**Kick-off: cassette indexer mounting flange**

We rebuild the wafer loaders of ion implanters for fabs that still run 150 mm wafers. Today the sensors and wiring in the cassette indexer's vacuum chamber are replaced one by one. We need a mounting flange that closes the side opening and carries them all, so that one technician swaps the lot within an hour. Fabs are waiting for the first five; after that we need 40 a year.

Given by the host, with depths from the chamber face:

- Face 330 x 172 mm, eight M6 bolts on a 310 x 152 mm rectangle. The O-ring lies in the chamber's wall.
- A 2 kg wafer orienter docks by hand and plugs into a DA-15 socket 211 mm in. The host must know that it is home. A dead sensor or broken wire must never read as docked. Sensing may push back with 6 N at most.
- The carriage's index position is set by hand from outside, under vacuum: 10 mm of travel, 20 N of push, to 0.1 mm, then locked.
- A sensor array's card, 27.7 x 1.6 mm with 20 contacts, waits about 560 mm in, tilted up to 14 degrees either way, depending on the host. A 10 N load may move its connector 1 mm at most. A careless hand, 100 N at the far end, must leave no bend.
- Wires: 16 to the array, 15 to the orienter, 12 to two loose plugs 280 mm in, and our own sensors' on 5 V.

The chamber runs at 10⁻⁵ mbar and room temperature, and is never baked. Helium leakage stays under 10⁻⁷ mbar·l/s. On the air side we have 220 mm of depth, and 60 mm above the face's top edge, before the host's plugs. Mass: 9 kg at most, as it is lifted in by hand.

Aim for €4,500 built and tested. The maker is a small vacuum machine shop. It makes simple drilling jigs but will not pay for moulds or dies, and a single fitter assembles.

---

### What the loads come to

The far connector sets the hardest case. A hand's 100 N at the very end, 594 mm from where the support is held, is 59 N·m. The 10 N working load, 561 mm out, needs stiffness instead. The orienter is easy: 20 N at 211 mm is 4.2 N·m. The wires add up to 16 + 15 + 12, plus three sensors with three each: 52 through the wall.

### Main choices

| Choice | Taken | Loses, and why |
|---|---|---|
| Plate | aluminium, about 3.9 kg | stainless: 11.5 kg at the same size, over the 9 kg limit |
| Far support | steel tube, wires inside | same tube in aluminium: 1.9 mm of sag at 10 N, limit 1 mm |
| Wires through the wall | one port, stock KF40 tee, two receptacles | two ports: a second polished seat and set of claws on every plate |
| Index drive | turning shaft through O-rings, screw in vacuum | bellows of 20 mm mean diameter: air pushes on it with 32 N, more than the job's 20 N |
| Docking signal | slotted optical switches | contact switch: a contact stuck shut reads as docked |

The cost aim settles the tee. It is a catalogue part, and its clamps need no work from the shop.

### A plate as thick as its port

The port takes a 16 mm deep socket seat, a 7.3 mm floor and 2.7 mm for the tee's seat and centring recess. That makes 26 mm. The vacuum face has no groove, since the chamber holds the O-ring. Two M6 jacking holes break the plate loose.

### Reaching 560 mm without sagging

The tube is 304, 19 mm outside with a 2.5 mm wall. Its second moment is 4,510 mm⁴, so 10 N bends it 10 x 561³ / (3 x 193,000 x 4,510) = 0.68 mm. A 1.5 mm wall gives 0.96 mm and leaves nothing for the joint. At 100 N the turned root sees 59,400 / 449 = 132 MPa, under annealed 304's yield of about 205 MPa.

The tube is welded into a socket held by two M4 screws. At its seat, 606 mm from the very end, the hand makes 61 N·m. From the socket's lower edge to the upper screw is 28 mm, so that screw is pulled with about 2.2 kN at most. Bored, an M4 yields at about 3.5 kN in A2-70, so that class must be ordered. Welding pulls the tube askew, so the socket's seat is finished afterwards, true to the tube.

At the tip a bar is clamped on a 12 mm spigot. A pin in a slot lets it roll 16 degrees either way. The bar has a seat at each end, so it serves either hand of flange. A tapered pin gathers 2.3 mm of misalignment before the card meets its connector.

### Setting the index from outside

An M6 thread moves the slide 1 mm a turn, so 0.1 mm is 36 degrees of knob. Play is the risk. A spring of 2.4 N/mm, squeezed by 11 to 21 mm, presses the nut with 26 to 50 N. The 20 N push never overcomes it, so the thread stays on one flank. The worst turn is right back, against the spring's 50 N: about 40 N·mm in the thread at a friction of 0.2, plus some 50 in the thrust bush, and the seals. Even 200 N·mm in all is 12.5 N at the rim of a 32 mm knob. Fingers manage that, and a thumb screw then locks the hub.

A full hand of 1 N·m makes about 1.3 kN in that thread. The nut's skirt therefore meets the plate at one end of the travel and the slide bush's flange at the other. The nut is silver-plated, because stainless on stainless galls in vacuum. A fixed vane darkens the slide's switch in the last millimetre back, and turns are counted from there.

### Knowing that the orienter is home

The orienter pushes two fingers back through 10 degrees. At home the spring gives 8.1 x 1.57 = 12.7 N, 15 mm above the shaft. At the tips, 41 mm up, that is 4.7 N.

One vane lets light through only near home, the other only near rest. The second starts 3.4 mm under its beam at a radius of 40.5 mm, so it cuts the light after about 5 degrees. Each board drives its output high only while it sees light. The host wants home high, rest low, and both changed since the last docking. A dead rest board is low too, but with the orienter away home is low as well, and that is not docked. A dead home board is never high. The vanes stay opposed because a flag that drops off lights both boards, which the host refuses.

Straight on 5 V a switch's LED, which drops about 1.2 V, would burn out. A 200 Ω resistor on each board takes the other 3.8 V and holds the LED to 19 mA; it turns 0.07 W into heat and is rated for 0.25 W.

The bracket above is screwed to the plate by two M5. With the whole 20 N at its front end, each takes 4,220 / (2 x 9.5) = 222 N, under a tenth of what a bored stainless M5 yields at.

### Wires that can be plugged in the open

Receptacles with 37 and 19 pins carry 36 and 16 wires; different keys stop a swap. Each has a loop of slack, so its plug is pushed on outside and the slack is coiled in. One receptacle's can stands on the tee's branch. Upright it would rise 69 mm above the plate; leaning 33 degrees, it rises 47 mm.

The array's harness runs inside the tube, the orienter's in a groove on the bracket, and the third along a stepped rod. Wires are PTFE-insulated. Vacuum-side cap screws and stop bolts are bored through, so their blind holes keep no air.

### Made without moulds or dies

| Pieces | Material | Process, and what it asks |
|---|---|---|
| Plate, bracket, blocks, hub, tip bar and caps, holders | 6061-T6 | milled; inside corners suit the cutter |
| Index slide | 6061-T6 | sawn, turned, milled |
| Tube, socket, tip pin, can, cap, end flange | 304; all but the can are welded | turned; tube and socket also milled |
| Adjuster shaft, nut, housing, nose | 303 | turned from bar; shaft's journal ground |
| Latch shaft, post, rod | 303 | sawn from bar, studs turned, ends threaded, flats milled; latch shaft ground |
| Knob | 6061-T6, anodised | turned |
| Fingers, stop arms | 303 | milled outlines |
| Flag, keeper, zero vane | 304 sheet | laser; flag and vane bent |
| Bushes | acetal | turned |
| Wire guard, seal spacer; window grommet | PTFE | turned; milled |
| Insulator; wire cover | phenolic laminate; acetal | milled |
| Two springs | 301 wire | coiled |
| Sensor boards | FR4 | etched, one design in three places |

At 40 a year no mould pays, so the plastics are cut too. One bush serves both latch and adjuster, four to a unit. Acetal is allowed only because the chamber is never baked.

Bought: tee, clamps, O-rings, receptacles and plugs, DA-15 and card-edge connectors, optical switches, resistors, headers, ties, dowels and screws.

### Assembly and service

Groups are built aside and the whole weighs about 7.3 kg, so a single fitter can handle it. Dowels and stop screws go into the plate first, then the tube, latch and index block. The tee and adjuster follow on the air side. The bracket comes after the latch, because its switches drop over the latch's vanes. Then come rod and tip. The harnesses are drawn through and soldered before the orienter's socket and the wire cover go on; can cap and end flange close last, before the helium test. In the fab the technician handles eight bolts, the host's plugs, the orienter and the two loose plugs. To remove the index slide, its sensor plug is pulled and one shoulder screw undone; the nut stays on its thread.

### Check against the brief

| Target | Verdict |
|---|---|
| Swap within an hour | to be tested |
| Chamber face and bolts | met, 330 x 172 mm, eight 6.6 mm holes on 310 x 152 mm |
| Orienter 2 kg, DA-15 at 211 mm | met |
| Sensing force 6 N | met, 4.7 N calculated |
| Faults never read as docked | met for a dead board or broken wire, as home must be high; a dead rest board shows only at a later docking |
| Index 10 mm, 20 N | met, ±5 mm, 26 N preload at least |
| Index to 0.1 mm | to be tested |
| Card 27.7 x 1.6 mm, 20 contacts, about 560 mm in | met, slot 27.9 x 1.8 mm, 2 x 10 contacts, 562 mm in |
| Card tilt 14 degrees | met, 16 |
| 1 mm at 10 N | to be tested: 0.7 mm in the tube, and the joints add to it |
| 100 N by hand | to be tested: the tube holds, but a push on the bar's outer end makes 100 x 138 = 13.8 N·m, and two M3 screws at 1.4 kN grip with about 2 x 1,400 x 12 x 0.2 = 6.7 N·m; the bar then slips round until its stop pin holds it, which is no bend, but the tilt must be set again; the test must show that pin and slot take it |
| 52 wires; loose plugs 280 mm in | met, 56 pins; the plugs hang about 278 and 294 mm in |
| Leakage; 10⁻⁵ mbar | to be tested |
| 220 mm deep, 60 mm above | met, 192 and 47 |
| 9 kg | met on an estimate of 7.3 kg |
| €4,500 | not costed, quotes needed before release; stock tee, shared bush and shared board serve it |

Two weak spots stay open. A full hand on the knob at its stop presses an acetal bush flange with about 50 MPa, close to acetal's yield of some 65; the shaft's collar must grow from 11.5 to 13 mm, which brings it to about 30. Phenolic takes up moisture, which slows pumping; if the pump-down test shows too much, the insulator must become PEEK. The optical switch's pads must be checked against its data sheet before boards are ordered.

design.py (build123d, millimetres) builds the pieces and their assembly, and ends with product, the parts list, where each made piece names the folder of its shop programs. Its other words: bodies: what moves as one, the first standing still; joins: how the copies of a body hold; joints: a tree, each at 0 in the pose drawn; after: joints that move first; holds_by: the pair that keeps a setting, or hand, or load; stops: copies that meet at the end of a range; couples: gears, screws, belts and cables; springs: their two ends; cables: drawn only; order: each copy with the way it comes from, and how far; show: about six seconds of the product at work; stands: false if it is held, hung or bolted down; mounted: what a wall, door or bench holds; comes_out: pulls right out; part_of: the larger machine; carries: the load of its use; yearly: how many are made in a year; spec: the ratings, loads, sizes and flows of such a product; tools: tool points with their payload. Part 1 of 3:

FILE: design.py
"""Mounting flange of a cassette indexer's vacuum chamber, for 150 mm wafers.

The plate's vacuum face is x = 0 and the air side is +x.
"""
import math
from collections import namedtuple

from build123d import *


# ---------------------------------------------------------------- ways, holes and threads
AIR, VACUUM = (1, 0, 0), (-1, 0, 0)
FAR, NEAR = (0, 1, 0), (0, -1, 0)
UP, DOWN = (0, 0, 1), (0, 0, -1)
ON_BASE = (Align.CENTER, Align.CENTER, Align.MIN)
HANGING = (Align.CENTER, Align.CENTER, Align.MAX)
SIDES = (-1, 1)

PITCH = {2: 0.4, 3: 0.5, 4: 0.7, 5: 0.8, 6: 1, 8: 1.25}
CLEAR = {2: 2.4, 3: 3.4, 4: 4.5, 5: 5.5, 6: 6.6}
COUNTERBORE = {2: 4.2, 3: 6, 4: 8}
TAP_DRILL = {2: 1.6, 3: 2.5, 4: 3.3, 5: 4.2, 6: 5, 8: 6.8}
CAP_HEAD = {2: (3.8, 1.5), 3: (5.5, 2.5), 4: (7, 3), 5: (8.5, 4)}  # ISO 4762: head, key
HEX_HEAD = {4: (7, 2.8)}  # ISO 4017: across flats, height
NUT = {3: (5.5, 2.4), 4: (7, 3.2), 5: (8, 4.7)}  # ISO 4032: across flats, height
LOCK_NUT_H = {5: 6.2}  # ISO 7040
WASHER = {3: (3.2, 7, 0.5), 6: (6.4, 12, 1.6)}  # ISO 7089: bore, outside, thickness
LARGE_WASHER, SPRING_WASHER = (3.2, 9, 0.8), (3.1, 6.2, 0.8)  # M3, ISO 7093 and DIN 127 B
DOWEL_D, DOWEL_L, DOWEL_SET, DOWEL_ROOM = 4, 12, 6, 8  # m6, how deep it is pressed in, and the hole that takes it
PIN_D, PIN_L = 3, 12  # the small dowels, ISO 2338 m6
DOWEL_PRESS, DOWEL_SLIP = -0.02, 0.03  # the reamed hole against the dowel
PLASTIC_PRESS, BARB = 0.04, 0.3  # a side, on plastic pieces that are pushed in
LEAD_IN = 0.4
VENT_D, SIDE_VENT_D, DOWEL_VENT_X = 2, 1.5, -6.5  # let the air out of blind holes in vacuum
SCREW_VENT, DOWEL_FLAT = 0.28, 0.15  # the bore of a vented screw, in diameters, and a dowel's air-release flat

# Equal holes: their mouths, the way in, size, depth, kind (drill, seat, ream or tap), whether they go through, and the mouth's chamfer.
Holes = namedtuple("Holes", "spots way d depth kind through lead", defaults=("drill", False, 0))


def sin(degrees):
    return math.sin(math.radians(degrees))


def cos(degrees):
    return math.cos(math.radians(degrees))


def polar(radius, degrees):
    return radius * cos(degrees), radius * sin(degrees)


# ---------------------------------------------------------------- flange plate and port
PLATE_T, PLATE_W, PLATE_H = 26, 330, 172
BOLT_EDGE = 10  # chamber bolts, from the edges
JACK_Y = 126  # jacking holes in the top row
SPARE_TAPS = [(-105, 120), (-123, 120), (-124, 73)]  # for cable clips
PORT_Y, PORT_Z, PORT_D = -100, 68, 38
PORT_DEPTH = 16
SLOT_R, SLOT_W, SLOT_HALF = 11.5, 10, 40  # curved wire slot opposite the tube
SOCKET_T, SOCKET_FLOOR, SOCKET_PILOT, SOCKET_RELIEF, SOCKET_SCREW_R = 12, 2, 6, 0.3, 15
SOCKET_PIN_R, SOCKET_PIN_CLOCK = 15.5, -60  # the dowel that clocks the socket, from the tube's side
CHAMBER_SEAL_EDGE, CHAMBER_SEAL_R = 20, 15  # where the chamber's O-ring bears on the plate

# KF40 flanges, centring rings and clamps to ISO 2861
KF_D, KF_RIM, KF_TAPER = 55, 3, 15
KF_RECESS_D, KF_RECESS, KF_GAP = 41.2, 2.5, 3.9
KF_TUBE_D, KF_BORE, KF_LEG = 42, 38, 65
KF_SEAT_D, KF_SEAT = 56, 0.2  # spot face for the O-ring, with a circular lay
CLAW_R, CLAW_W, CLAW_H, CLAW_PCD = 43, 12.5, 9.3, 73  # four claws hold the tee on the plate
CLAMP_D, CLAMP_W, CLAMP_BORE = 62, 14, 45
CLAMP_BOLT_R, CLAMP_HINGE_R, CLAMP_LUG, KNUCKLE_D, CLAMP_PIN_D = 40, 31, 8, 5.5, 2.5
BRANCH_LEAN = 33  # of the tee's branch, from upright
RUN_CLAMP_CLOCK, BRANCH_CLAMP_CLOCK = 18, 0
WING_SPIN = (20, 58)
CAN_L, CAN_RIM_D, CAN_RIM_T = 76, 58, 5
RECEPTACLE_D, RECEPTACLE_L, RECEPTACLE_SPIGOT = 21, 23, 18
END_FLANGE_T, CAN_SPIGOT_L, CAN_PCD, CAN_SINK = 5, 4, 50, 3.2
SHROUD_L, SHROUD_BORE, SHROUD_DEPTH, INNER_PLUG_L, PIN_PITCH = 14, 15.6, 7, 8, 1.93  # the receptacles' vacuum side
CAN_INSERT, ARRAY_INSERT = (3, 95), (2, 140)  # rings of pins, and the minor key's angle: neither takes the other's plugs

# ---------------------------------------------------------------- tube and tip
TUBE_D, TUBE_L = 19, 564
TUBE_FIT_D, TUBE_FIT_PLAY = 18.8, 0.02  # the root is turned to fit the socket
TUBE_WALL = 2.5  # bears 100 N at the tip
TUBE_OFFSET, TUBE_CLOCK = 6.5, 50  # from the port's centre
WINDOW_L, WINDOW_W, WINDOW_END, WINDOW_CLOCK = 22, 10, 12, -37  # wire window near the tip
GUARD_D, GUARD_BORE, GUARD_L, GUARD_LIP, GUARD_NOSE = 18, 10, 6.5, 1.5, 6  # its lip is shut in under the socket, and its nose reaches into the tube
GROMMET_WALL, GROMMET_LIP, GROMMET_NECK, GROMMET_BARB_L, GROMMET_LEAD, GROMMET_PLAY = 1.2, 1, 5, 1.2, 0.6, 0.05
TIP_ROLL = 11  # as set
TIP_SWING = 16  # the most from level
TIP_COLLAR, TIP_SPIGOT_D, TIP_PIN_D, TIP_PIN_L, TIP_TAPER_L = 2, 12, 9, 28, 13
TIP_PLUG_L = 8  # inside the tube
BAR_T, BAR_H, BAR_SPAN, BAR_END = 10, 22, 122, 16
CAP_H, CAP_GAP, CAP_SCREW, CAP_TOP, CAP_LAND = 10, 0.5, 10.5, 27, 2
BAR_PIN_Z, BAR_DOWEL_Y, BAR_KEY_Y, KEY_PIN_D = -5, 33, 10, 2.5
GUIDE_DOWEL_L, BULLET_L, BULLET_LEAD = 20, 2.5, 1.5
BAR_SINK = 7  # counterbores from below
ROLL_PIN_D, ROLL_PIN_L, ROLL_PIN_OUT = 5, 16, 10.5
HOLDER_W, HOLDER_T, HOLDER_H, SEAM_BEVEL = 50, 11, 10, 1
HOLDER_PIN_Y, HOLDER_PIN_SET = 14, 7  # two dowels place the holder on the bar
HOLDER_SCREW_Y, COVER_SCREW_Y, COVER_SCREW_Z = 21, 12, 17
EDGE_WAYS, EDGE_PITCH, EDGE_ROWS, EDGE_TAIL = 10, 2.54, 5.08, 4  # a stock card-edge connector, for a card 27.7 x 1.6
EDGE_W, EDGE_H, EDGE_L, EDGE_PLAY, EDGE_RELIEF = 32, 9.4, 11, 0.1, 1.6  # its body, and its room in the holder
CARD_SLOT, CARD_DEPTH, CARD_FLARE = 1.8, 7.5, 1  # its slot, with a flared mouth
MOUTH_W, MOUTH_H = 30, 5  # the holder's window lies outside that flare, 1.1 from the card's edges and 1.7 from its faces
INSULATOR_T, COVER_T = 3, 7
INSULATOR_SINK, TAIL_WINDOW = 1.5, (27, 7)
COVER_POCKET, COVER_NOTCH_Y, COVER_NOTCH_W, COVER_SINK = 5.5, -10, 4, 2.2  # the notch grips the harness

# ---------------------------------------------------------------- orienter bracket
MID_Y = -25  # middle of bracket, latch and index block
BRACKET_Z, BRACKET_L, BRACKET_W = 117, 211, 44
BRACKET_H, BRACKET_RAISED, BRACKET_STEP = 19, 24, 113
HEAD_W, HEAD_L, HEAD_FILLET, HEAD_SCREW_Y = 72, 32, 3.2, 29.5
HEAD_DOWEL_Y, DOWEL_SLOT = 14, 1  # the far dowel's hole is so much longer, across
HEAD_VENT = (-28, -7)
CHANNEL_W, CHANNEL_H, CHANNEL_R = 26, 10, 6.5
OPENING_X, OPENING_L, OPENING_W, OPENING_R = -73, 60, 22, 4.5
GROOVE_W, GROOVE_FLOOR, GROOVE_BEND = 8, BRACKET_H, 10.5
FAN_W, FAN_L, FAN_START = 27, 34, 3  # where the wires fan out behind the socket
KEY_SLOT_X, KEY_SLOT_Y, KEY_SLOT_L, KEY_SLOT_W, KEY_SLOT_DEPTH = (-193, -156), -16.5, 16, 4.5, 8
LUG_L, LUG_H = 7, 8
DSUB_Z, DSUB_SCREWS, DSUB_FLANGE = 17.7, 33.3, (1, 39.2, 12.5)  # DA-15 to IEC 60807-3
DSUB_FRONT, DSUB_BACK, DSUB_CUTOUT = (24.7, 7.9, 7), (27.5, 10.7, 4), (28.8, 11.4, 7)  # its two shells and its cut-out: wide, high, deep
JACK_AF, JACK_H, JACK_STUD = 5, 5, 5  # its jack posts, M3
RAIL_Y, RAIL_X = 16, -83.5  # where the latch boards hang

# ---------------------------------------------------------------- sensor boards
BOARD_ENDS, BOARD_W, BOARD_T, BOARD_HOLES, BOARD_HOLE_D, BOARD_R = (-16.5, 22.5), 16, 1.6, 25, 3.2, 1.5
SWITCH_X, HEADER_X, HEADER_Y, SPACER_H = 19, -2, -1, 3
SWITCH_SIZE, SWITCH_SLOT, SWITCH_FLOOR, SWITCH_BEAM = (5, 14, 14.5), 5, 2.5, 12
HEADER_SIZE, HEADER_PITCH, PLUG_L = (4.8, 7.9, 7.6), 2, 9.6  # it lies on its side, 7 under the beam
RESISTOR_SIZE, RESISTOR_SPOT = (3.2, 1.6, 0.55), (-2, 5.5)  # size 1206, behind the header

# ---------------------------------------------------------------- orient latch
LATCH_X, LATCH_Z = -24, 93
LATCH_SWING = 10
LATCH_W, LATCH_LOW = 66, 8  # the block's width, and how far it reaches under the shaft
LATCH_GAP = 0.5  # under the bracket, which has dowels of its own
LATCH_SCREW_Y, LATCH_DOWEL_Y, LATCH_FIX_Z, LATCH_SINK = 22, 13, 14, 5
GAP_W, GAP_FLOOR = 15, -12  # the hub's room in the block
SHAFT_D, SHAFT_PLAY, SHAFT_FLAT, SET_FLAT_L = 6, 0.03, 2.5, 6
FINGER_T, ARM_T, LEVER_R, END_PLAY, LEVER_SCREW_L = 8, 6, 2, 0.25, 5
LINK_X, LINK_Z = -3.5, 5.5  # the pin that keys each stop arm to its finger
STOP_X, FINGER_STOP_Z, ARM_STOP_Z = -11, 11, -28  # heads of the stop screws
HUB_W, HUB_SPRING_Z, HUB_FRONT, HUB_BACK, HUB_FLOOR, FLAG_Z, FLAG_SCREW_X = 12, 15, -7, 4, -13, -7, (-14, -21)
FLAG_T, FLAG_R, FLAG_STEM, FLAG_ROOT, VANE_W = 0.8, 1, 10, -10.5, 7
VANE_OVER, VANE_UNDER, VANE_HOLE = 1.8, 3.4, 2.5  # at rest the near vane ends over its beam, and the far one under
LATCH_SPRING = dict(wire=0.7, outer=6, active_coils=9, free_length=24)
LATCH_SPRING_FLOOR, SPRING_SEAT_D, SPRING_SEAT = -3, 6.5, 1.5

# ---------------------------------------------------------------- index slide
INDEX_Y, INDEX_Z = -45, 55
INDEX_TRAVEL = 5  # each way
BLOCK_L, BLOCK_NEAR, BLOCK_FAR, BLOCK_TOP = 51, -12, 52, 23
BLOCK_LOW, BLOCK_BELLY, BLOCK_SHELF, BELLY_R = -13, 22, -2, 8.5
TRAY_Z, TRAY_WALL, CHEEK_W, CHEEK_X, TRAY_R = 13, 7, 10, -27, 6
BLOCK_SCREWS, BLOCK_SINK = [(16, 4), (45, 5.5)], 8
BLOCK_DOWELS = [(17, -7), (36, 5.5)]
QUILL_D, QUILL_PLAY, QUILL_X, QUILL_L = 14, 0.04, -12, 46
SLIDE_W, SLIDE_H, SLIDE_L, SLIDE_BEVEL, SLIDE_BOARD_X = 18, 16, 100, 3, -79.5
SLIDE_BUSH_D, SLIP, BUSH_SCREW_X, SLOT_MORE, RECESS_VENT_X = 18, 0.03, -24, 6, -9
GUIDE_PIN_X, GUIDE_PIN_D, GUIDE_PIN_L, GUIDE_PIN_STUD, GUIDE_PIN_SEAT = -36, 4, 10, 7, 4.5  # a shoulder screw, seated in the nut
ZERO_VANE_Y, ZERO_VANE_LAP, ZERO_FOOT_H, ZERO_SCREW_Y = 1.2, 1, 7, (12.5, 20)  # its vane covers the beam in the last millimetre back
KEEPER_T, KEEPER_END, KEEPER_SCREW_X, KEEPER_SCREW_Z = 1.5, -25, (-33, -46), 17
DISC_D, DISC_T, PUSH_D, PUSH_L, NOSE_SCREW_R, NOSE_SCREW_CLOCK = 20, 5, 8, 30, 7, 52
NOSE_SPIGOT_D, NOSE_SPIGOT_L = 6, 4
NUT_D, NUT_L, NUT_FLANGE, NUT_SKIRT_D, NUT_CUP_D, NUT_THREAD_END = 10, 28, 3, 20, 14, 17
INDEX_SPRING = dict(wire=1.3, outer=13, active_coils=6.5, free_length=35)  # 26 N at the least
WELL_D, WELL_DEPTH = 15, 10  # the spring's well in the plate

# ---------------------------------------------------------------- index adjuster, behind the plate
GLAND_D, BUSH_L, BUSH_FLANGE, SEAL_ROOM = 8.5, 8, 1, 2.1
BUSH_PLAY = 0.1  # most of it is lost when the bush is pressed in
HOUSING_SPIGOT_D, HOUSING_SPIGOT_L, HOUSING_WELL = 14, 6, 12
HOUSING_FLANGE_D, HOUSING_FLANGE_T, HOUSING_PCD = 34, 5, 26
HOUSING_D, HOUSING_L, GLAND_END = 20, 34, 22
FACE_SEAL_CORD = 2
FACE_GROOVE_DEPTH, FACE_GROOVE_W = 0.75 * FACE_SEAL_CORD, 1.4 * FACE_SEAL_CORD
SCREW_TIP_X, SCREW_THREAD_L = -22, 22
SEAL_LEAD, KNOB_LEAD = 1.5, 1  # the taper that the shaft seals slide up, and the knob's chamfer over it
COLLAR_D, COLLAR_T, THRUST_PLAY = 11.5, 2.5, 0.1  # the knob's nut sets the play
KNOB_HUB_D, KNOB_HUB_L, KNOB_D, KNOB_L = 12, 12, 32, 20
KNOB_BORE, KNOB_SEAT_FLAT = 5, 2  # the knob's seat, flat and thread pass through the seals without touching
KNOB_THREAD, KNOB_STUD, KNOB_SINK_D, KNOB_SINK = 5, 10, 13, 8
KNOB_SCREW_Z, KNOB_SCREW_L = 17, 12
LOCK_Z, LOCK_D, LOCK_L, LOCK_HEAD, LOCK_H, LOCK_RIM = 30, 4, 20, 16, 9.5, 3.5  # its rim stands 16 clear of the knob's

# ---------------------------------------------------------------- harness rod
POST_Y, POST_Z, POST_D, POST_L = 105, 122, 12, 142
ROD_D, ROD_L = 8, 117
POST_THREAD, POST_STUD, ROD_THREAD, ROD_STUD = 8, 12, 5, 8
ROD_PILOT, STUD_VENT_Z = 14, 4  # the rod's socket in the post spares its stud the bending
POST_FLATS, ROD_FLATS, FLAT_L = (10, 14), (7, 115), 9  # across flats, and their place from the shoulder
TIE_W, TIE_T, TIE_HEAD = 2.5, 1, 120  # the head lies so many degrees round from the bundles
FREE_D, ORIENTER_D, ARRAY_D, WIRE_D = 4, 3.4, 4.5, 1  # harnesses and single wires
LOOP_R, LOOP_PITCH, LOOP_TURNS, LOOP_DROP, LOOP_STRANDS = 15, 36, 2, 16, 7  # the service loop in the can
ARRAY_LOOP = [(0, 0, 140), (20, -13, 123), (16, 62, 113), (20, 122, 111), (19, 197, 109), (19, 277, 107)]  # the array's, in the tee: radius, angle, x

# ---------------------------------------------------------------- places that follow from the sizes
TUBE_Y, TUBE_Z = PORT_Y + TUBE_OFFSET * cos(TUBE_CLOCK), PORT_Z + TUBE_OFFSET * sin(TUBE_CLOCK)
TUBE_BORE = TUBE_D - 2 * TUBE_WALL
TUBE_X = PORT_DEPTH - SOCKET_FLOOR  # its root
TIP_X = TUBE_X - TUBE_L - TIP_COLLAR  # the tip bar's back
BAR_MID = BAR_SPAN / 2
EDGE_FRONT = INSULATOR_SINK - EDGE_L
FAN_FLOOR = DSUB_Z - DSUB_CUTOUT[1] / 2
ROLL_SLOT_L = 2 * (ROLL_PIN_OUT * sin(TIP_SWING) + ROLL_PIN_D / 2 * cos(TIP_SWING))
ARM_Y = LATCH_W / 2 + BUSH_FLANGE + END_PLAY + ARM_T / 2
FINGER_Y = ARM_Y + (ARM_T + FINGER_T) / 2
LATCH_SHAFT_HALF = FINGER_Y + FINGER_T / 2
LATCH_TOP = BRACKET_Z - LATCH_GAP - LATCH_Z
LATCH_SPRING_X = LATCH_X + HUB_BACK - SPRING_SEAT
LATCH_SPRING_L = LATCH_SPRING_FLOOR - LATCH_SPRING_X
NUT_SKIRT = -QUILL_X - INDEX_TRAVEL  # the nut's skirt meets the plate at one end of the travel,
SLIDE_BUSH_RECESS = -QUILL_X + INDEX_TRAVEL + BUSH_FLANGE  # and the bush's flange at the other
SLIDE_BUSH_L = BLOCK_L - SLIDE_BUSH_RECESS
GUIDE_SLOT_L = 2 * INDEX_TRAVEL + GUIDE_PIN_D + 1
GUIDE_WAY_L, GUIDE_WAY_W = GUIDE_SLOT_L + 0.5, GUIDE_PIN_D + 1.5
INDEX_SPRING_X = QUILL_X + NUT_FLANGE
INDEX_SPRING_L = WELL_DEPTH - INDEX_SPRING_X
VANE_X = RAIL_X + SWITCH_X - LATCH_X
BEAM_H = SPACER_H + BOARD_T + SWITCH_BEAM  # from the face that carries the board
LATCH_BEAM_Z, INDEX_BEAM_Z = BRACKET_Z - BEAM_H - LATCH_Z, SLIDE_H / 2 + BEAM_H
SPACER_L = HOUSING_SPIGOT_L + GLAND_END - 2 * (BUSH_L + SEAL_ROOM)
COLLAR_Z = -HOUSING_SPIGOT_L - BUSH_FLANGE - THRUST_PLAY
KNOB_Z = GLAND_END + BUSH_FLANGE + WASHER[6][2]
SCREW_END = KNOB_Z + KNOB_HUB_L + KNOB_L
JOURNAL_END = KNOB_Z - 1
KNOB_SEAT_END = SCREW_END - KNOB_STUD
SCREW_TIP = SCREW_TIP_X - PLATE_T
KF_SEAT_X = PLATE_T - KF_SEAT
KF_FLOOR_X = KF_SEAT_X - KF_RECESS
TEE_X = KF_SEAT_X + KF_GAP + KF_LEG
BRANCH = (0, sin(BRANCH_LEAN), cos(BRANCH_LEAN))


def kf_back(radius):
    """How far the tapered back of a KF flange lies behind its face."""
    return KF_RIM + (KF_D / 2 - radius) * math.tan(math.radians(KF_TAPER))


def round_port(radius, degrees, x):
    y, z = polar(radius, degrees)
    return x, PORT_Y + y, PORT_Z + z


# ---------------------------------------------------------------- fixing points on the plate
BRACKET_SCREWS = [(MID_Y + s * HEAD_SCREW_Y, BRACKET_Z + BRACKET_H / 2) for s in SIDES]
LATCH_SCREWS = [(MID_Y + s * LATCH_SCREW_Y, LATCH_Z + LATCH_FIX_Z) for s in SIDES]
INDEX_SCREWS = [(INDEX_Y + y, INDEX_Z + z) for y, z in BLOCK_SCREWS]
STOPS = [(MID_Y + s * y, LATCH_Z + z) for y, z in ((FINGER_Y, FINGER_STOP_Z), (ARM_Y, ARM_STOP_Z)) for s in SIDES]
DOWELS = ([(MID_Y + s * HEAD_DOWEL_Y, BRACKET_Z + BRACKET_H / 2) for s in SIDES]
          + [(MID_Y + s * LATCH_DOWEL_Y, LATCH_Z + LATCH_FIX_Z) for s in SIDES]
          + [(INDEX_Y + y, INDEX_Z + z) for y, z in BLOCK_DOWELS])
CHAMBER_BOLTS = [(i * (PLATE_W / 2 - BOLT_EDGE), PLATE_H / 2 + k * (PLATE_H / 2 - BOLT_EDGE)) for i in (-1, 0, 1) for k in (-1, 0, 1) if i or k]
SOCKET_SCREWS = [round_port(SOCKET_SCREW_R, TUBE_CLOCK + s * 90, KF_FLOOR_X) for s in SIDES]
SOCKET_PIN = round_port(SOCKET_PIN_R, TUBE_CLOCK + SOCKET_PIN_CLOCK, KF_FLOOR_X)
CLAW_CLOCKS = [45 + 90 * k for k in range(4)]  # from the branch, so that a straight key passes it
BULKHEAD_SCREWS = [round_port(CLAW_PCD / 2, 90 - BRANCH_LEAN + a, PLATE_T) for a in CLAW_CLOCKS]
HOUSING_SPOTS = [polar(HOUSING_PCD / 2, 120 * k) for k in range(3)]
HOUSING_SCREWS = [(PLATE_T, INDEX_Y - y, INDEX_Z + x) for x, y in HOUSING_SPOTS]


def face(points, x=0):
    return [(x, y, z) for y, z in points]


PLATE_HOLES = {
    "chamber bolts": Holes(face(CHAMBER_BOLTS), AIR, CLEAR[6], PLATE_T, through=True, lead=LEAD_IN),
    "jacking holes": Holes(face((s * JACK_Y, PLATE_H - BOLT_EDGE) for s in SIDES), AIR, 6, PLATE_T, "tap", True, LEAD_IN),
    "clip holes": Holes(face(SPARE_TAPS), AIR, 3, 6, "tap"),
    "post hole": Holes(face([(POST_Y, POST_Z)]), AIR, POST_THREAD, POST_STUD + 2, "tap"),
    "bracket screws": Holes(face(BRACKET_SCREWS), AIR, 5, 10, "tap"),
    "block and stop screws": Holes(face(LATCH_SCREWS + INDEX_SCREWS + STOPS), AIR, 4, 11, "tap"),
    "dowel holes": Holes(face(DOWELS), AIR, DOWEL_D + DOWEL_PRESS, DOWEL_SET, "ream", lead=LEAD_IN),
    "spring well": Holes(face([(INDEX_Y, INDEX_Z)]), AIR, WELL_D, WELL_DEPTH, "seat", lead=LEAD_IN),
    "lead screw hole": Holes(face([(INDEX_Y, INDEX_Z)], WELL_DEPTH), AIR, 7, PLATE_T - WELL_DEPTH - HOUSING_WELL, through=True),
    "port": Holes(face([(PORT_Y, PORT_Z)]), AIR, PORT_D, PORT_DEPTH, "seat", lead=LEAD_IN),
    "flange seal's seat": Holes(face([(PORT_Y, PORT_Z)], PLATE_T), VACUUM, KF_SEAT_D, KF_SEAT, "seat"),
    "centring ring recess": Holes(face([(PORT_Y, PORT_Z)], PLATE_T), VACUUM, KF_RECESS_D, PLATE_T - KF_FLOOR_X, "seat"),
    "wire guard seat": Holes(face([(TUBE_Y, TUBE_Z)], KF_FLOOR_X), VACUUM, TUBE_BORE, KF_FLOOR_X - PORT_DEPTH, "seat", True),
    "wire guard's lip": Holes(face([(TUBE_Y, TUBE_Z)], PORT_DEPTH), AIR, GUARD_D, GUARD_LIP, "seat"),
    "socket screws": Holes(SOCKET_SCREWS, VACUUM, CLEAR[4], KF_FLOOR_X - PORT_DEPTH, through=True),
    "socket dowel": Holes([SOCKET_PIN], VACUUM, PIN_D + DOWEL_PRESS, KF_FLOOR_X - PORT_DEPTH, "ream", True, 0.3),
    "bulkhead screws": Holes(BULKHEAD_SCREWS, VACUUM, 5, 12.5, "tap"),
    "housing seat": Holes(face([(INDEX_Y, INDEX_Z)], PLATE_T), VACUUM, HOUSING_SPIGOT_D, HOUSING_WELL, "seat"),
    "housing seal groove": Holes(face([(INDEX_Y, INDEX_Z)], PLATE_T), VACUUM, HOUSING_SPIGOT_D + 2 * FACE_GROOVE_W, FACE_GROOVE_DEPTH, "seat"),
    "housing screws": Holes(HOUSING_SCREWS, VACUUM, 3, 6.5, "tap"),
}


# ---------------------------------------------------------------- features that many pieces share
def cut_holes(groups):
    """Cuts groups of holes in the piece that is being built. A blind thread is drilled three pitches deeper."""
    for group in groups.values():
        with Locations(*[Plane(spot, z_dir=group.way) for spot in group.spots]):
            Cylinder(group.d / 2, group.depth, align=ON_BASE, mode=Mode.SUBTRACT)
            if group.kind == "tap" and not group.through:
                Cylinder(TAP_DRILL[group.d] / 2, group.depth + 3 * PITCH[group.d], align=ON_BASE, mode=Mode.SUBTRACT)
            if group.lead:
                Cone(group.d / 2 + group.lead, group.d / 2, group.lead, align=ON_BASE, mode=Mode.SUBTRACT)


def block(x, y, z, mode=Mode.ADD):
    """A box between two values on each axis."""
    with Locations((sum(x) / 2, sum(y) / 2, sum(z) / 2)):
        Box(abs(x[1] - x[0]), abs(y[1] - y[0]), abs(z[1] - z[0]), mode=mode)


def chamfered(profile):
    """The corners (r, z) of a turned profile; a third number is a chamfer at that corner."""
    corners = []
    for before, here, after in zip(profile[-1:] + profile[:-1], profile, profile[1:] + profile[:1]):
        if len(here) == 2:
            corners.append(here)
            continue
        for other in (before, after):
            share = here[2] / math.dist(here[:2], other[:2])
            corners.append((here[0] + share * (other[0] - here[0]), here[1] + share * (other[1] - here[1])))
    return corners


def turn(profile, degrees=360):
    """Revolves a profile about z."""
    with BuildSketch(Plane.XZ) as section:
        Polygon(*chamfered(profile), align=None)
    revolve(section.sketch, Axis.Z, degrees)


def rounded_outline(corners, radius, plane=Plane.XY):
    with BuildSketch(plane) as outline:
        Polygon(*corners, align=None)
        fillet(outline.vertices(), radius)
    return outline.sketch


def wire_slot(plane):
    """The curved slot for the wires, on a plane whose x points from the port's centre to the tube."""
    with BuildSketch(plane) as slot:
        with BuildLine(mode=Mode.PRIVATE) as middle:
            CenterArc((0, 0), SLOT_R, 180 - SLOT_HALF, 2 * SLOT_HALF)
        SlotArc(middle.edge(), SLOT_W)
    return slot.sketch


def spanner_flats(across, z, d):
    for s in SIDES:
        block((s * across / 2, s * d), (-d, d), (z - FLAT_L / 2, z + FLAT_L / 2), Mode.SUBTRACT)


# ---------------------------------------------------------------- plate, tube and tip
PORT_PLANE = Plane((PORT_DEPTH - SOCKET_T, PORT_Y, PORT_Z), (0, *polar(1, TUBE_CLOCK)), AIR)


def make_flange_plate():
    """Both sealing faces are cut along their O-rings' lines, and polished to Ra 0.8."""
    with BuildPart() as plate:
        block((0, PLATE_T), (-PLATE_W / 2, PLATE_W / 2), (0, PLATE_H))
        cut_holes(PLATE_HOLES)
        extrude(wire_slot(PORT_PLANE), PLATE_T, AIR, mode=Mode.SUBTRACT)
    return plate.part


SOCKET_R, SOCKET_STEP = PORT_D / 2 - 0.04, SOCKET_T - SOCKET_PILOT
SOCKET_PROFILE = [(0, 0), (SOCKET_R - SOCKET_RELIEF, 0, LEAD_IN), (SOCKET_R - SOCKET_RELIEF, SOCKET_STEP), (SOCKET_R, SOCKET_STEP), (SOCKET_R, SOCKET_T, LEAD_IN), (0, SOCKET_T)]
SOCKET_HOLES = {
    "tube bore": Holes([(TUBE_OFFSET, 0, 0)], UP, TUBE_FIT_D, SOCKET_T - SOCKET_FLOOR, "seat", lead=LEAD_IN),
    "wire way": Holes([(TUBE_OFFSET, 0, 0)], UP, TUBE_BORE, SOCKET_T, through=True),
    "screws": Holes([(0, s * SOCKET_SCREW_R, 0) for s in SIDES], UP, 4, SOCKET_T, "tap", True),
    "dowel hole": Holes([(*polar(SOCKET_PIN_R, SOCKET_PIN_CLOCK), SOCKET_T)], DOWN, PIN_D + 0.1, SOCKET_T, "ream", True, 0.3),
}


def make_tube_socket():
    """Its seating face and pilot are finished after welding, square to the line through the tip pin: the tip stands within 0.3."""
    with BuildPart() as socket:
        turn(SOCKET_PROFILE)
        cut_holes(SOCKET_HOLES)
        extrude(wire_slot(Plane.XY), SOCKET_T, UP, mode=Mode.SUBTRACT)
    return socket.part


TUBE_FIT_R, TUBE_FIT_L = (TUBE_FIT_D - TUBE_FIT_PLAY) / 2, SOCKET_T - SOCKET_FLOOR + 0.5
TUBE_PROFILE = [(TUBE_BORE / 2, 0), (TUBE_FIT_R, 0, LEAD_IN), (TUBE_FIT_R, TUBE_FIT_L), (TUBE_D / 2, TUBE_FIT_L + 1), (TUBE_D / 2, TUBE_L), (TUBE_BORE / 2, TUBE_L)]
WINDOW = Plane((TUBE_D / 2, 0, TUBE_L - WINDOW_END - WINDOW_L / 2), UP, VACUUM)


def window_outline(grow=0):
    with BuildSketch() as window:
        SlotOverall(WINDOW_L + 2 * grow, WINDOW_W + 2 * grow)
    return window.sketch


def make_tube():
    with BuildPart() as tube:
        turn(TUBE_PROFILE)
        extrude(WINDOW * window_outline(), TUBE_D / 2, VACUUM, mode=Mode.SUBTRACT)
    return tube.part


GUARD_PROFILE = [(GUARD_BORE / 2, -GUARD_NOSE, LEAD_IN), (TUBE_BORE / 2 - 0.25, -GUARD_NOSE, LEAD_IN), (TUBE_BORE / 2 - 0.25, 0.1 - GUARD_LIP),
                 (GUARD_D / 2 - 0.1, 0.1 - GUARD_LIP), (GUARD_D / 2 - 0.1, 0), (TUBE_BORE / 2 - 0.05, 0), (TUBE_BORE / 2 - 0.05, GUARD_L, LEAD_IN), (GUARD_BORE / 2, GUARD_L, 0.8)]


def make_wire_guard():
    with BuildPart() as guard:
        turn(GUARD_PROFILE)
    return guard.part


def make_window_grommet():
    with BuildPart() as grommet:
        extrude(window_outline(GROMMET_LIP), GROMMET_LIP, DOWN)
        extrude(window_outline(-GROMMET_PLAY), GROMMET_NECK, UP)
        extrude(Pos(0, 0, GROMMET_NECK) * window_outline(BARB), GROMMET_BARB_L, UP)  # catches inside the tube
        chamfer(grommet.edges().group_by(Axis.Z)[-1], GROMMET_LEAD)
        extrude(window_outline(-GROMMET_WALL), 2 * GROMMET_NECK, both=True, mode=Mode.SUBTRACT)
    return grommet.part


TIP_PIN_END = TIP_COLLAR + BAR_T + TIP_PIN_L
TIP_PIN_PROFILE = [(0, -TIP_PLUG_L), (TUBE_BORE / 2 - 0.15, -TIP_PLUG_L, 1), (TUBE_BORE / 2 - 0.15, 0), (TUBE_D / 2, 0), (TUBE_D / 2, TIP_COLLAR),
                   (TIP_SPIGOT_D / 2, TIP_COLLAR), (TIP_SPIGOT_D / 2, TIP_COLLAR + BAR_T + 1, LEAD_IN), (TIP_PIN_D / 2, TIP_COLLAR + BAR_T + 1),
                   (TIP_PIN_D / 2, TIP_PIN_END - TIP_TAPER_L), (2.2, TIP_PIN_END, 0.6), (0, TIP_PIN_END)]
TIP_PIN_HOLES = {"roll pin": Holes([(TIP_SPIGOT_D / 2, 0, TIP_COLLAR + BAR_T / 2)], VACUUM, ROLL_PIN_D + DOWEL_PRESS, TIP_SPIGOT_D, "ream", True)}


def make_tip_pin():
    with BuildPart() as pin:
        turn(TIP_PIN_PROFILE)
        cut_holes(TIP_PIN_HOLES)
    return pin.part


CAP_SCREWS = [(-BAR_T / 2, y + s * CAP_SCREW) for y in (0, BAR_SPAN) for s in SIDES]
HOLDER_SCREWS = [(-BAR_T / 2, s * HOLDER_SCREW_Y) for s in SIDES]
HOLDER_PINS = [(-BAR_T / 2, s * HOLDER_PIN_Y) for s in SIDES]
BAR_HOLES = {
    "cap screws": Holes([(x, y, 0) for x, y in CAP_SCREWS], DOWN, 3, 7.5, "tap"),
    "holder screws": Holes([(x, BAR_MID + y, -BAR_H) for x, y in HOLDER_SCREWS], UP, CLEAR[3], BAR_H, through=True),
    "holder screw heads": Holes([(x, BAR_MID + y, -BAR_H) for x, y in HOLDER_SCREWS], UP, COUNTERBORE[3], BAR_SINK, "seat"),
    "holder dowels": Holes([(x, BAR_MID + y, 0) for x, y in HOLDER_PINS], DOWN, PIN_D + DOWEL_PRESS, HOLDER_PIN_SET, "ream", lead=0.3),
    "dowels' vents": Holes([(x, BAR_MID + y, -BAR_H) for x, y in HOLDER_PINS], UP, PIN_D - 0.2, BAR_H - HOLDER_PIN_SET, through=True),
    "guide dowels": Holes([(-BAR_T, BAR_MID + s * BAR_DOWEL_Y, BAR_PIN_Z) for s in SIDES], AIR, DOWEL_D + DOWEL_PRESS, BAR_T, "ream", True, LEAD_IN),
    "key pins": Holes([(-BAR_T, BAR_MID + s * BAR_KEY_Y, BAR_PIN_Z) for s in SIDES], AIR, KEY_PIN_D + DOWEL_PRESS, BAR_T, "ream", True, 0.3),
}


ROLL_SLOT_DEPTH = ROLL_PIN_OUT + 1


def bar_outline():
    with BuildSketch(Plane.YZ) as outline:
        with Locations((BAR_MID, -BAR_H / 2)):
            Rectangle(BAR_SPAN + 2 * BAR_END, BAR_H)
        with Locations((0, 0), (BAR_SPAN, 0)):  # a seat at each end, for either hand of flange
            Circle(TIP_SPIGOT_D / 2, mode=Mode.SUBTRACT)
    return outline.sketch


def roll_slots():
    with BuildSketch() as slots:
        with Locations((-BAR_T / 2, 0), (-BAR_T / 2, BAR_SPAN)):
            SlotOverall(ROLL_SLOT_L, ROLL_PIN_D + 0.3, rotation=90)
    return slots.sketch


def make_tip_bar():
    with BuildPart() as bar:
        extrude(bar_outline(), BAR_T, VACUUM)
        extrude(roll_slots(), ROLL_SLOT_DEPTH, DOWN, mode=Mode.SUBTRACT)
        cut_holes(BAR_HOLES)
    return bar.part


CAP_CORNERS = [(-BAR_END, CAP_GAP), (BAR_END, CAP_GAP), (BAR_END, CAP_LAND), (CAP_TOP / 2, CAP_H), (-CAP_TOP / 2, CAP_H), (-BAR_END, CAP_LAND)]
CAP_HOLES = {"screws": Holes([(x, y, CAP_H) for x, y in CAP_SCREWS[:2]], DOWN, CLEAR[3], CAP_H - CAP_GAP, through=True)}


def cap_outline():
    with BuildSketch(Plane.YZ) as outline:
        Polygon(*CAP_CORNERS, align=None)
        Circle(TIP_SPIGOT_D / 2, mode=Mode.SUBTRACT)
    return outline.sketch


def make_tip_cap():
    with BuildPart() as cap:
        extrude(cap_outline(), BAR_T, VACUUM)
        cut_holes(CAP_HOLES)
    return cap.part


EDGE_ROOM = EDGE_H / 2 + EDGE_PLAY  # its depth in each half
LOWER_HOLDER_HOLES = {
    "screws": Holes([(x, y, HOLDER_H) for x, y in HOLDER_SCREWS], DOWN, CLEAR[3], HOLDER_H, through=True),
    "dowel holes": Holes([(x, y, 0) for x, y in HOLDER_PINS], UP, PIN_D + DOWEL_SLIP, HOLDER_H - EDGE_ROOM, "ream", True, 0.3),
}
UPPER_HOLDER_HOLES = {
    "screws": Holes([(x, y, HOLDER_H) for x, y in HOLDER_SCREWS], UP, 3, 6, "tap"),
    "cover screws": Holes([(0, s * COVER_SCREW_Y, COVER_SCREW_Z) for s in SIDES], VACUUM, 2, 5.5, "tap"),
}


def edge_room(back):
    """The connector's room from above, drawn on to x = back, with reliefs for its square corners."""
    front, side = EDGE_FRONT - EDGE_PLAY, EDGE_W / 2 + EDGE_PLAY
    with BuildSketch() as room:
        with Locations((back, 0)):
            Rectangle(back - front, 2 * side, align=(Align.MAX, Align.CENTER))
        with Locations((front + EDGE_RELIEF, 0)):
            SlotCenterToCenter(2 * side, 2 * EDGE_RELIEF, rotation=90)
    return room.sketch


def holder_half(z, holes):
    with BuildPart() as half:
        block((-HOLDER_T, 0), (-HOLDER_W / 2, HOLDER_W / 2), (z, z + HOLDER_H))
        chamfer(half.edges().sort_by_distance((-HOLDER_T, 0, HOLDER_H))[0], SEAM_BEVEL)
        extrude(Pos(0, 0, HOLDER_H) * edge_room(0), EDGE_ROOM, both=True, mode=Mode.SUBTRACT)
        block((-HOLDER_T, 0), (-MOUTH_W / 2, MOUTH_W / 2), (HOLDER_H - MOUTH_H / 2, HOLDER_H + MOUTH_H / 2), Mode.SUBTRACT)
        cut_holes(holes)
    return half.part


def make_lower_holder():
    return holder_half(0, LOWER_HOLDER_HOLES)


def make_upper_holder():
    return holder_half(HOLDER_H, UPPER_HOLDER_HOLES)


COVER_SCREWS = [(s * COVER_SCREW_Y, COVER_SCREW_Z) for s in SIDES]
COVER_HOLES = {
    "screws": Holes(face(COVER_SCREWS, COVER_T), VACUUM, CLEAR[2], COVER_T, through=True),
    "screw heads": Holes(face(COVER_SCREWS, COVER_T), VACUUM, COUNTERBORE[2], COVER_SINK, "seat"),
}
INSULATOR_HOLES = {"screws": Holes(face(COVER_SCREWS), AIR, CLEAR[2], INSULATOR_T, through=True)}


def cover_outline():
    with BuildSketch(Plane.YZ) as outline:
        with Locations((0, HOLDER_H)):
            RectangleRounded(HOLDER_W, 2 * HOLDER_H, 1)
    return outline.sketch


def insulator_room(wide, high):
    with BuildSketch(Plane.YZ) as room:
        with Locations((0, HOLDER_H)):
            RectangleRounded(wide, high, EDGE_RELIEF)
    return room.sketch


INSULATOR_SEAT = (EDGE_W + 2 * EDGE_RELIEF, 2 * EDGE_ROOM)


def make_insulator_plate():
    """It backs the connector, whose tails pass its window."""
    with BuildPart() as plate:
        extrude(cover_outline(), INSULATOR_T, AIR)
        extrude(insulator_room(*INSULATOR_SEAT), INSULATOR_SINK, AIR, mode=Mode.SUBTRACT)
        extrude(insulator_room(*TAIL_WINDOW), INSULATOR_T, AIR, mode=Mode.SUBTRACT)
        cut_holes(INSULATOR_HOLES)
    return plate.part


def cover_room():
    """Room for the solder tails, and the harness's way in."""
    with BuildSketch(Plane.YZ) as room:
        with Locations((0, HOLDER_H - 1)):
            RectangleRounded(EDGE_W, EDGE_H + 1, 2.5)
    with BuildSketch(Plane.YZ) as notch:
        with Locations((COVER_NOTCH_Y, HOLDER_H / 4)):
            Rectangle(COVER_NOTCH_W, HOLDER_H + 1)
    return room.sketch, notch.sketch


def make_wire_cover():
    with BuildPart() as cover:
        extrude(cover_outline(), COVER_T, AIR)
        for room in cover_room():
            extrude(room, COVER_POCKET, AIR, mode=Mode.SUBTRACT)
        cut_holes(COVER_HOLES)
    return cover.part


# ---------------------------------------------------------------- orienter bracket
GROOVE_X = -BRACKET_STEP + GROOVE_W / 2  # the groove's cross run
ORIENTER_SCREW = (sum(KEY_SLOT_X) / 2, KEY_SLOT_Y)  # the orienter's captive M4 screw holds it home against the latch's spring
BRACKET_HOLES = {
    "fixing screws": Holes([(0, s * HEAD_SCREW_Y, BRACKET_H / 2) for s in SIDES], VACUUM, CLEAR[5], HEAD_L, through=True),
    "dowel hole": Holes([(0, -HEAD_DOWEL_Y, BRACKET_H / 2)], VACUUM, DOWEL_D + DOWEL_SLIP, DOWEL_ROOM, "ream", lead=LEAD_IN),
    "dowels' vents": Holes([(DOWEL_VENT_X, s * HEAD_DOWEL_Y, 0) for s in SIDES], UP, VENT_D, BRACKET_H / 2),
    "socket screws": Holes([(-BRACKET_L, s * DSUB_SCREWS / 2, DSUB_Z) for s in SIDES], AIR, 3, 6, "tap"),
    "board screws": Holes([(RAIL_X + k * BOARD_HOLES / 2, s * RAIL_Y, BRACKET_H) for s in SIDES for k in SIDES], DOWN, CLEAR[3], BRACKET_H, through=True),
    "vent": Holes([(*HEAD_VENT, BRACKET_H)], DOWN, 4, BRACKET_H, through=True),
    "orienter's thread": Holes([(*ORIENTER_SCREW, BRACKET_RAISED)], DOWN, 4, KEY_SLOT_DEPTH, "tap", lead=0.3),
    "thread's vent": Holes([(*ORIENTER_SCREW, 0)], UP, VENT_D, BRACKET_RAISED - KEY_SLOT_DEPTH),
    "jack posts' vents": Holes([(7.5 - BRACKET_L, s * DSUB_SCREWS / 2, 0) for s in SIDES], UP, VENT_D, DSUB_Z),
}
FAN_CORNERS = [(FAN_START - BRACKET_L, -FAN_W / 2), (10 - BRACKET_L, -FAN_W / 2), (FAN_L - BRACKET_L, -GROOVE_W / 2),
               (FAN_L - BRACKET_L, GROOVE_W / 2), (10 - BRACKET_L, FAN_W / 2), (FAN_START - BRACKET_L, FAN_W / 2)]


def bracket_outline():
    with BuildSketch() as outline:
        Rectangle(BRACKET_L, BRACKET_W, align=(Align.MAX, Align.CENTER))
        Rectangle(HEAD_L, HEAD_W, align=(Align.MAX, Align.CENTER))
        fillet([v for v in outline.vertices() if abs(v.X + HEAD_L) < 0.01 and abs(v.Y) < HEAD_W / 2 - 1], HEAD_FILLET)
    return outline.sketch


def wire_groove():
    with BuildSketch() as groove:
        with BuildLine():
            FilletPolyline((FAN_L / 2 - BRACKET_L, 0), (GROOVE_X, 0), (GROOVE_X, -BRACKET_W / 2 - GROOVE_W), radius=GROOVE_BEND)
        trace(line_width=GROOVE_W)
    return groove.sketch


def wire_fan():
    return rounded_outline(FAN_CORNERS, 3.5)


def socket_cutout():
    """The DA-15's cut-out, carried on through the top."""
    wide, high, _ = DSUB_CUTOUT
    low, top = wide / 2 - high * math.tan(math.radians(10)), DSUB_Z + high / 2
    corners = [(-low, FAN_FLOOR), (low, FAN_FLOOR), (wide / 2, top), (wide / 2, top + high / 2), (-wide / 2, top + high / 2), (-wide / 2, top)]
    return rounded_outline(corners, 2.1, Plane.YZ.offset(-BRACKET_L))


def dowel_slot():
    with BuildSketch(Plane.YZ) as slot:
        with Locations((HEAD_DOWEL_Y, BRACKET_H / 2)):
            SlotCenterToCenter(DOWEL_SLOT, DOWEL_D + DOWEL_SLIP)
    return slot.sketch


def bracket_channel():
    with BuildSketch() as channel:
        with Locations((-BRACKET_STEP, 0)):
            RectangleRounded(BRACKET_L - BRACKET_STEP + 2 * LUG_L + CHANNEL_R, CHANNEL_W, CHANNEL_R, align=(Align.MAX, Align.CENTER))
    return channel.sketch


def bracket_opening():
    with BuildSketch() as opening:
        with Locations((OPENING_X, 0)):
            RectangleRounded(OPENING_L, OPENING_W, OPENING_R)
    return opening.sketch


def key_slots():
    """For the orienter's keys."""
    with BuildSketch() as slots:
        with Locations(*[(x, KEY_SLOT_Y) for x in KEY_SLOT_X]):
            SlotOverall(KEY_SLOT_L, KEY_SLOT_W)
    return slots.sketch


def make_orienter_bracket():
    with BuildPart() as bracket:
        extrude(bracket_outline(), BRACKET_RAISED, UP)
        block((-BRACKET_L - LUG_L, -BRACKET_L), (CHANNEL_W / 2, BRACKET_W / 2), (0, LUG_H))  # guide lug on the far leg
        block((-BRACKET_STEP, 0), (-HEAD_W, HEAD_W), (BRACKET_H, BRACKET_RAISED), Mode.SUBTRACT)
        extrude(bracket_channel(), CHANNEL_H, UP, mode=Mode.SUBTRACT)
        extrude(bracket_opening(), BRACKET_H, UP, mode=Mode.SUBTRACT)
        for sketch, floor in ((wire_groove(), GROOVE_FLOOR), (wire_fan(), FAN_FLOOR), (key_slots(), BRACKET_RAISED - KEY_SLOT_DEPTH)):
            extrude(Pos(0, 0, floor) * sketch, BRACKET_RAISED, UP, mode=Mode.SUBTRACT)
        extrude(socket_cutout(), DSUB_CUTOUT[2], AIR, mode=Mode.SUBTRACT)
        extrude(dowel_slot(), DOWEL_ROOM, VACUUM, mode=Mode.SUBTRACT)
        cut_holes(BRACKET_HOLES)
    return bracket.part


def board_outline():
    with BuildSketch() as outline:
        with Locations((sum(BOARD_ENDS) / 2, 0)):
            RectangleRounded(BOARD_ENDS[1] - BOARD_ENDS[0], BOARD_W, BOARD_R)
        with GridLocations(BOARD_HOLES, 0, 2, 1):
            Circle(BOARD_HOLE_D / 2, mode=Mode.SUBTRACT)
    return outline.sketch


def make_sensor_board():
    with BuildPart() as board:
        extrude(board_outline(), BOARD_T, UP)
    return board.part


# ---------------------------------------------------------------- orient latch
LATCH_BLOCK_HOLES = {
    "fixing screws": Holes([(-HEAD_L, s * LATCH_SCREW_Y, LATCH_FIX_Z) for s in SIDES], AIR, CLEAR[4], HEAD_L, through=True),
    "screw heads": Holes([(-HEAD_L, s * LATCH_SCREW_Y, LATCH_FIX_Z) for s in SIDES], AIR, COUNTERBORE[4], LATCH_SINK, "seat"),
    "spring hole": Holes([(GAP_FLOOR, 0, HUB_SPRING_Z)], AIR, SPRING_SEAT_D + 0.5, LATCH_SPRING_FLOOR - GAP_FLOOR, "seat"),
    "dowel holes": Holes([(0, s * LATCH_DOWEL_Y, LATCH_FIX_Z) for s in SIDES], VACUUM, DOWEL_D + DOWEL_SLIP, DOWEL_ROOM, "ream", lead=LEAD_IN),
    "dowels' vents": Holes([(DOWEL_VENT_X, s * LATCH_DOWEL_Y, LATCH_TOP) for s in SIDES], DOWN, VENT_D, LATCH_TOP - LATCH_FIX_Z),
    "bush seats": Holes([(LATCH_X, -LATCH_W / 2, 0)], FAR, GLAND_D, LATCH_W, "ream", True, LEAD_IN),
}


def make_latch_block():
    with BuildPart() as latch_block:
        block((-HEAD_L, 0), (-LATCH_W / 2, LATCH_W / 2), (-LATCH_LOW, LATCH_TOP))
        block((-HEAD_L, GAP_FLOOR), (-GAP_W / 2, GAP_W / 2), (-LATCH_LOW, LATCH_TOP), Mode.SUBTRACT)
        cut_holes(LATCH_BLOCK_HOLES)
    return latch_block.part


def swung_back(x, z):
    """Where a point of the latch lies at rest, if it is at x, z with the latch pushed home."""
    return x * cos(LATCH_SWING) - z * sin(LATCH_SWING), x * sin(LATCH_SWING) + z * cos(LATCH_SWING)


STOP_REACH = STOP_X - LATCH_X
FINGER_CORNERS = [(-8, -4), (-3, -8), (5, -7), swung_back(STOP_REACH, FINGER_STOP_Z - 6), swung_back(STOP_REACH, FINGER_STOP_Z + 6),
                  (-2, 42), (-10, 38), (1, 15), (-8, 5)]
ARM_CORNERS = [(-13, 6), (-10, 2), (-10, -3), (5, ARM_STOP_Z - 4), (STOP_REACH, ARM_STOP_Z - 4), (STOP_REACH, ARM_STOP_Z + 5), (6, 5), (-6, 11)]

HUB_CORNERS = [(-25, HUB_FLOOR), (7, HUB_FLOOR), (7, 5), (HUB_BACK, 9), (HUB_BACK, 20), (-3, 20), (HUB_FRONT, 5), (HUB_FRONT, FLAG_Z), (-25, FLAG_Z)]


def lever_bore(thickness, x, z, d):
    return Holes([(x, -thickness / 2, z)], FAR, d, thickness, "ream", True, 0.3)


def lever_thread(front):
    return Holes([(front, 0, 0)], AIR, 3, -front - SHAFT_D / 2 + 1, "tap", True)


FINGER_HOLES = {
    "shaft bore": lever_bore(FINGER_T, 0, 0, SHAFT_D),
    "link pin's hole": lever_bore(FINGER_T, LINK_X, LINK_Z, PIN_D + DOWEL_PRESS),
    "set screw": lever_thread(FINGER_CORNERS[0][0]),
}
ARM_HOLES = {"shaft bore": lever_bore(ARM_T, 0, 0, SHAFT_D), "link pin's hole": lever_bore(ARM_T, LINK_X, LINK_Z, PIN_D + DOWEL_SLIP)}
HUB_HOLES = {
    "shaft bore": lever_bore(HUB_W, 0, 0, SHAFT_D),
    "set screw": lever_thread(HUB_FRONT),
    "flag screws": Holes([(x, 0, FLAG_Z) for x in FLAG_SCREW_X], DOWN, 3, FLAG_Z - HUB_FLOOR, "tap", True),
    "spring seat": Holes([(HUB_BACK, 0, HUB_SPRING_Z)], VACUUM, SPRING_SEAT_D, SPRING_SEAT, "seat"),
}


def lever_outline(corners):
    """Outside corners are rounded a little, inside ones to suit the cutter."""
    with BuildSketch() as outline:
        Polygon(*corners, align=None)
        for a, b, c in zip(corners[-1:] + corners[:-1], corners, corners[1:] + corners[:1]):
            hollow = (b[0] - a[0]) * (c[1] - b[1]) < (b[1] - a[1]) * (c[0] - b[0])
            fillet(outline.vertices().sort_by_distance((*b, 0))[0], LEVER_R + 1.2 if hollow else LEVER_R / 2)
    return outline.sketch


def lever(corners, thickness, holes):
    with BuildPart() as part:
        extrude(Plane.XZ * lever_outline(corners), thickness / 2, both=True)
        cut_holes(holes)
    return part.part


def make_latch_finger():
    return lever(FINGER_CORNERS, FINGER_T, FINGER_HOLES)


def make_stop_arm():
    return lever(ARM_CORNERS, ARM_T, ARM_HOLES)


def make_flag_hub():
    return lever(HUB_CORNERS, HUB_W, HUB_HOLES)


SHAFT_R = (SHAFT_D - SHAFT_PLAY) / 2
LATCH_SHAFT_PROFILE = [(0, -LATCH_SHAFT_HALF), (SHAFT_R, -LATCH_SHAFT_HALF, 0.3), (SHAFT_R, LATCH_SHAFT_HALF, 0.3), (0, LATCH_SHAFT_HALF)]
LATCH_SHAFT_HOLES = {name: Holes([(0, 0, s * LATCH_SHAFT_HALF)], (0, 0, -s), 3, 6.5, "tap") for name, s in (("near end", -1), ("far end", 1))}
LEVER_SCREW_Y = (0, -FINGER_Y, FINGER_Y)
LATCH_SHAFT_FLATS = [(y - SET_FLAT_L / 2, y + SET_FLAT_L / 2) for y in LEVER_SCREW_Y]


def make_latch_shaft():
    with BuildPart() as shaft:
        turn(LATCH_SHAFT_PROFILE)
        for span in LATCH_SHAFT_FLATS:
            block((SHAFT_FLAT, SHAFT_D), (-SHAFT_D, SHAFT_D), span, Mode.SUBTRACT)
        cut_holes(LATCH_SHAFT_HOLES)
    return shaft.part


VANE_TOPS = {-1: LATCH_BEAM_Z + VANE_OVER, 1: LATCH_BEAM_Z - VANE_UNDER}
VANE_WINDOW = swung_back(VANE_X, LATCH_BEAM_Z)


def make_flag():
    """The near vane lets its beam through only with the latch home, by its hole; the far one only with the latch at rest."""
    side, strip = RAIL_Y + FLAG_T / 2, FLAG_Z + FLAG_T
    with BuildPart() as flag:
        with BuildSketch(Plane.YZ.offset(VANE_X)) as bends:  # the cross strip, bent up at both ends
            with Locations((0, FLAG_Z)):
                RectangleRounded(2 * side, RAIL_Y, FLAG_R + FLAG_T, align=(Align.CENTER, Align.MIN))
            with Locations((0, strip)):
                RectangleRounded(2 * (side - FLAG_T), RAIL_Y, FLAG_R, align=(Align.CENTER, Align.MIN), mode=Mode.SUBTRACT)
            with Locations((0, strip + FLAG_R)):
                Rectangle(4 * side, 2 * RAIL_Y, align=(Align.CENTER, Align.MIN), mode=Mode.SUBTRACT)
        extrude(bends.sketch, VANE_W / 2, both=True)
        for s, top in VANE_TOPS.items():
            with BuildSketch(Plane.XZ.offset(-s * RAIL_Y)) as vane:
                with Locations((VANE_X, top - VANE_W / 2)):
                    Circle(VANE_W / 2)
                    Rectangle(VANE_W, top - VANE_W / 2 - strip - FLAG_R, align=(Align.CENTER, Align.MAX))
            extrude(vane.sketch, FLAG_T / 2, both=True)
        block((VANE_X, FLAG_ROOT), (-FLAG_STEM / 2, FLAG_STEM / 2), (FLAG_Z, strip))
        cut_holes({"screws": Holes([(x, 0, FLAG_Z) for x in FLAG_SCREW_X], UP, CLEAR[3], FLAG_T),
                   "window": Holes([(VANE_WINDOW[0], -side, VANE_WINDOW[1])], FAR, VANE_HOLE, FLAG_T)})
    return flag.part


def bush_profile(bore, outside, flange, length):
    inside = (bore + BUSH_PLAY) / 2
    return [(inside, -BUSH_FLANGE, 0.3), (flange / 2, -BUSH_FLANGE), (flange / 2, 0), (outside / 2, 0), (outside / 2, length, 0.3), (inside, length, 0.2)]


SHAFT_BUSH_PROFILE = bush_profile(SHAFT_D, GLAND_D + 2 * PLASTIC_PRESS, 12, BUSH_L)
SLIDE_BUSH_PROFILE = bush_profile(QUILL_D, SLIDE_BUSH_D - SLIP, NUT_SKIRT_D, SLIDE_BUSH_L)
SLIDE_BUSH_HOLES = {"key hole": Holes([(-SLIDE_BUSH_D / 2, 0, -SLIDE_BUSH_RECESS - BUSH_SCREW_X)], AIR, 3.2, (SLIDE_BUSH_D - QUILL_D) / 2 + 0.5, through=True)}


def make_shaft_bush():
    """Its flange is shut in by a stop arm, the adjuster's collar or the knob."""
    with BuildPart() as bush:
        turn(SHAFT_BUSH_PROFILE)
    return bush.part


def bush_slot():
    """For the guide pin, and on to the quill's vent."""
    with BuildSketch(Plane.XZ) as slot:
        with Locations((0, -SLIDE_BUSH_RECESS - GUIDE_PIN_X - SLOT_MORE / 2)):
            SlotOverall(GUIDE_WAY_L + SLOT_MORE, GUIDE_WAY_W, rotation=90)
    return slot.sketch


def make_slide_bush():
    """It slips into the block, where a screw's end clocks and keeps it."""
    with BuildPart() as bush:
        turn(SLIDE_BUSH_PROFILE)
        extrude(bush_slot(), SLIDE_BUSH_D, NEAR, mode=Mode.SUBTRACT)
        cut_holes(SLIDE_BUSH_HOLES)
    return bush.part


def coil_spring(spring, length):
    with BuildPart() as coil:
        Cylinder(spring["outer"] / 2, length, align=ON_BASE)
        Cylinder(spring["outer"] / 2 - spring["wire"], length, align=ON_BASE, mode=Mode.SUBTRACT)
    return coil.part


def make_latch_spring():
    return coil_spring(LATCH_SPRING, LATCH_SPRING_L)


def make_index_spring():
    return coil_spring(INDEX_SPRING, INDEX_SPRING_L)


# ---------------------------------------------------------------- index slide
BLOCK_CORNERS = [(BLOCK_NEAR, BLOCK_LOW), (BLOCK_BELLY, BLOCK_LOW), (BLOCK_BELLY, BLOCK_SHELF), (BLOCK_FAR, BLOCK_SHELF), (BLOCK_FAR, BLOCK_TOP), (BLOCK_NEAR, BLOCK_TOP)]
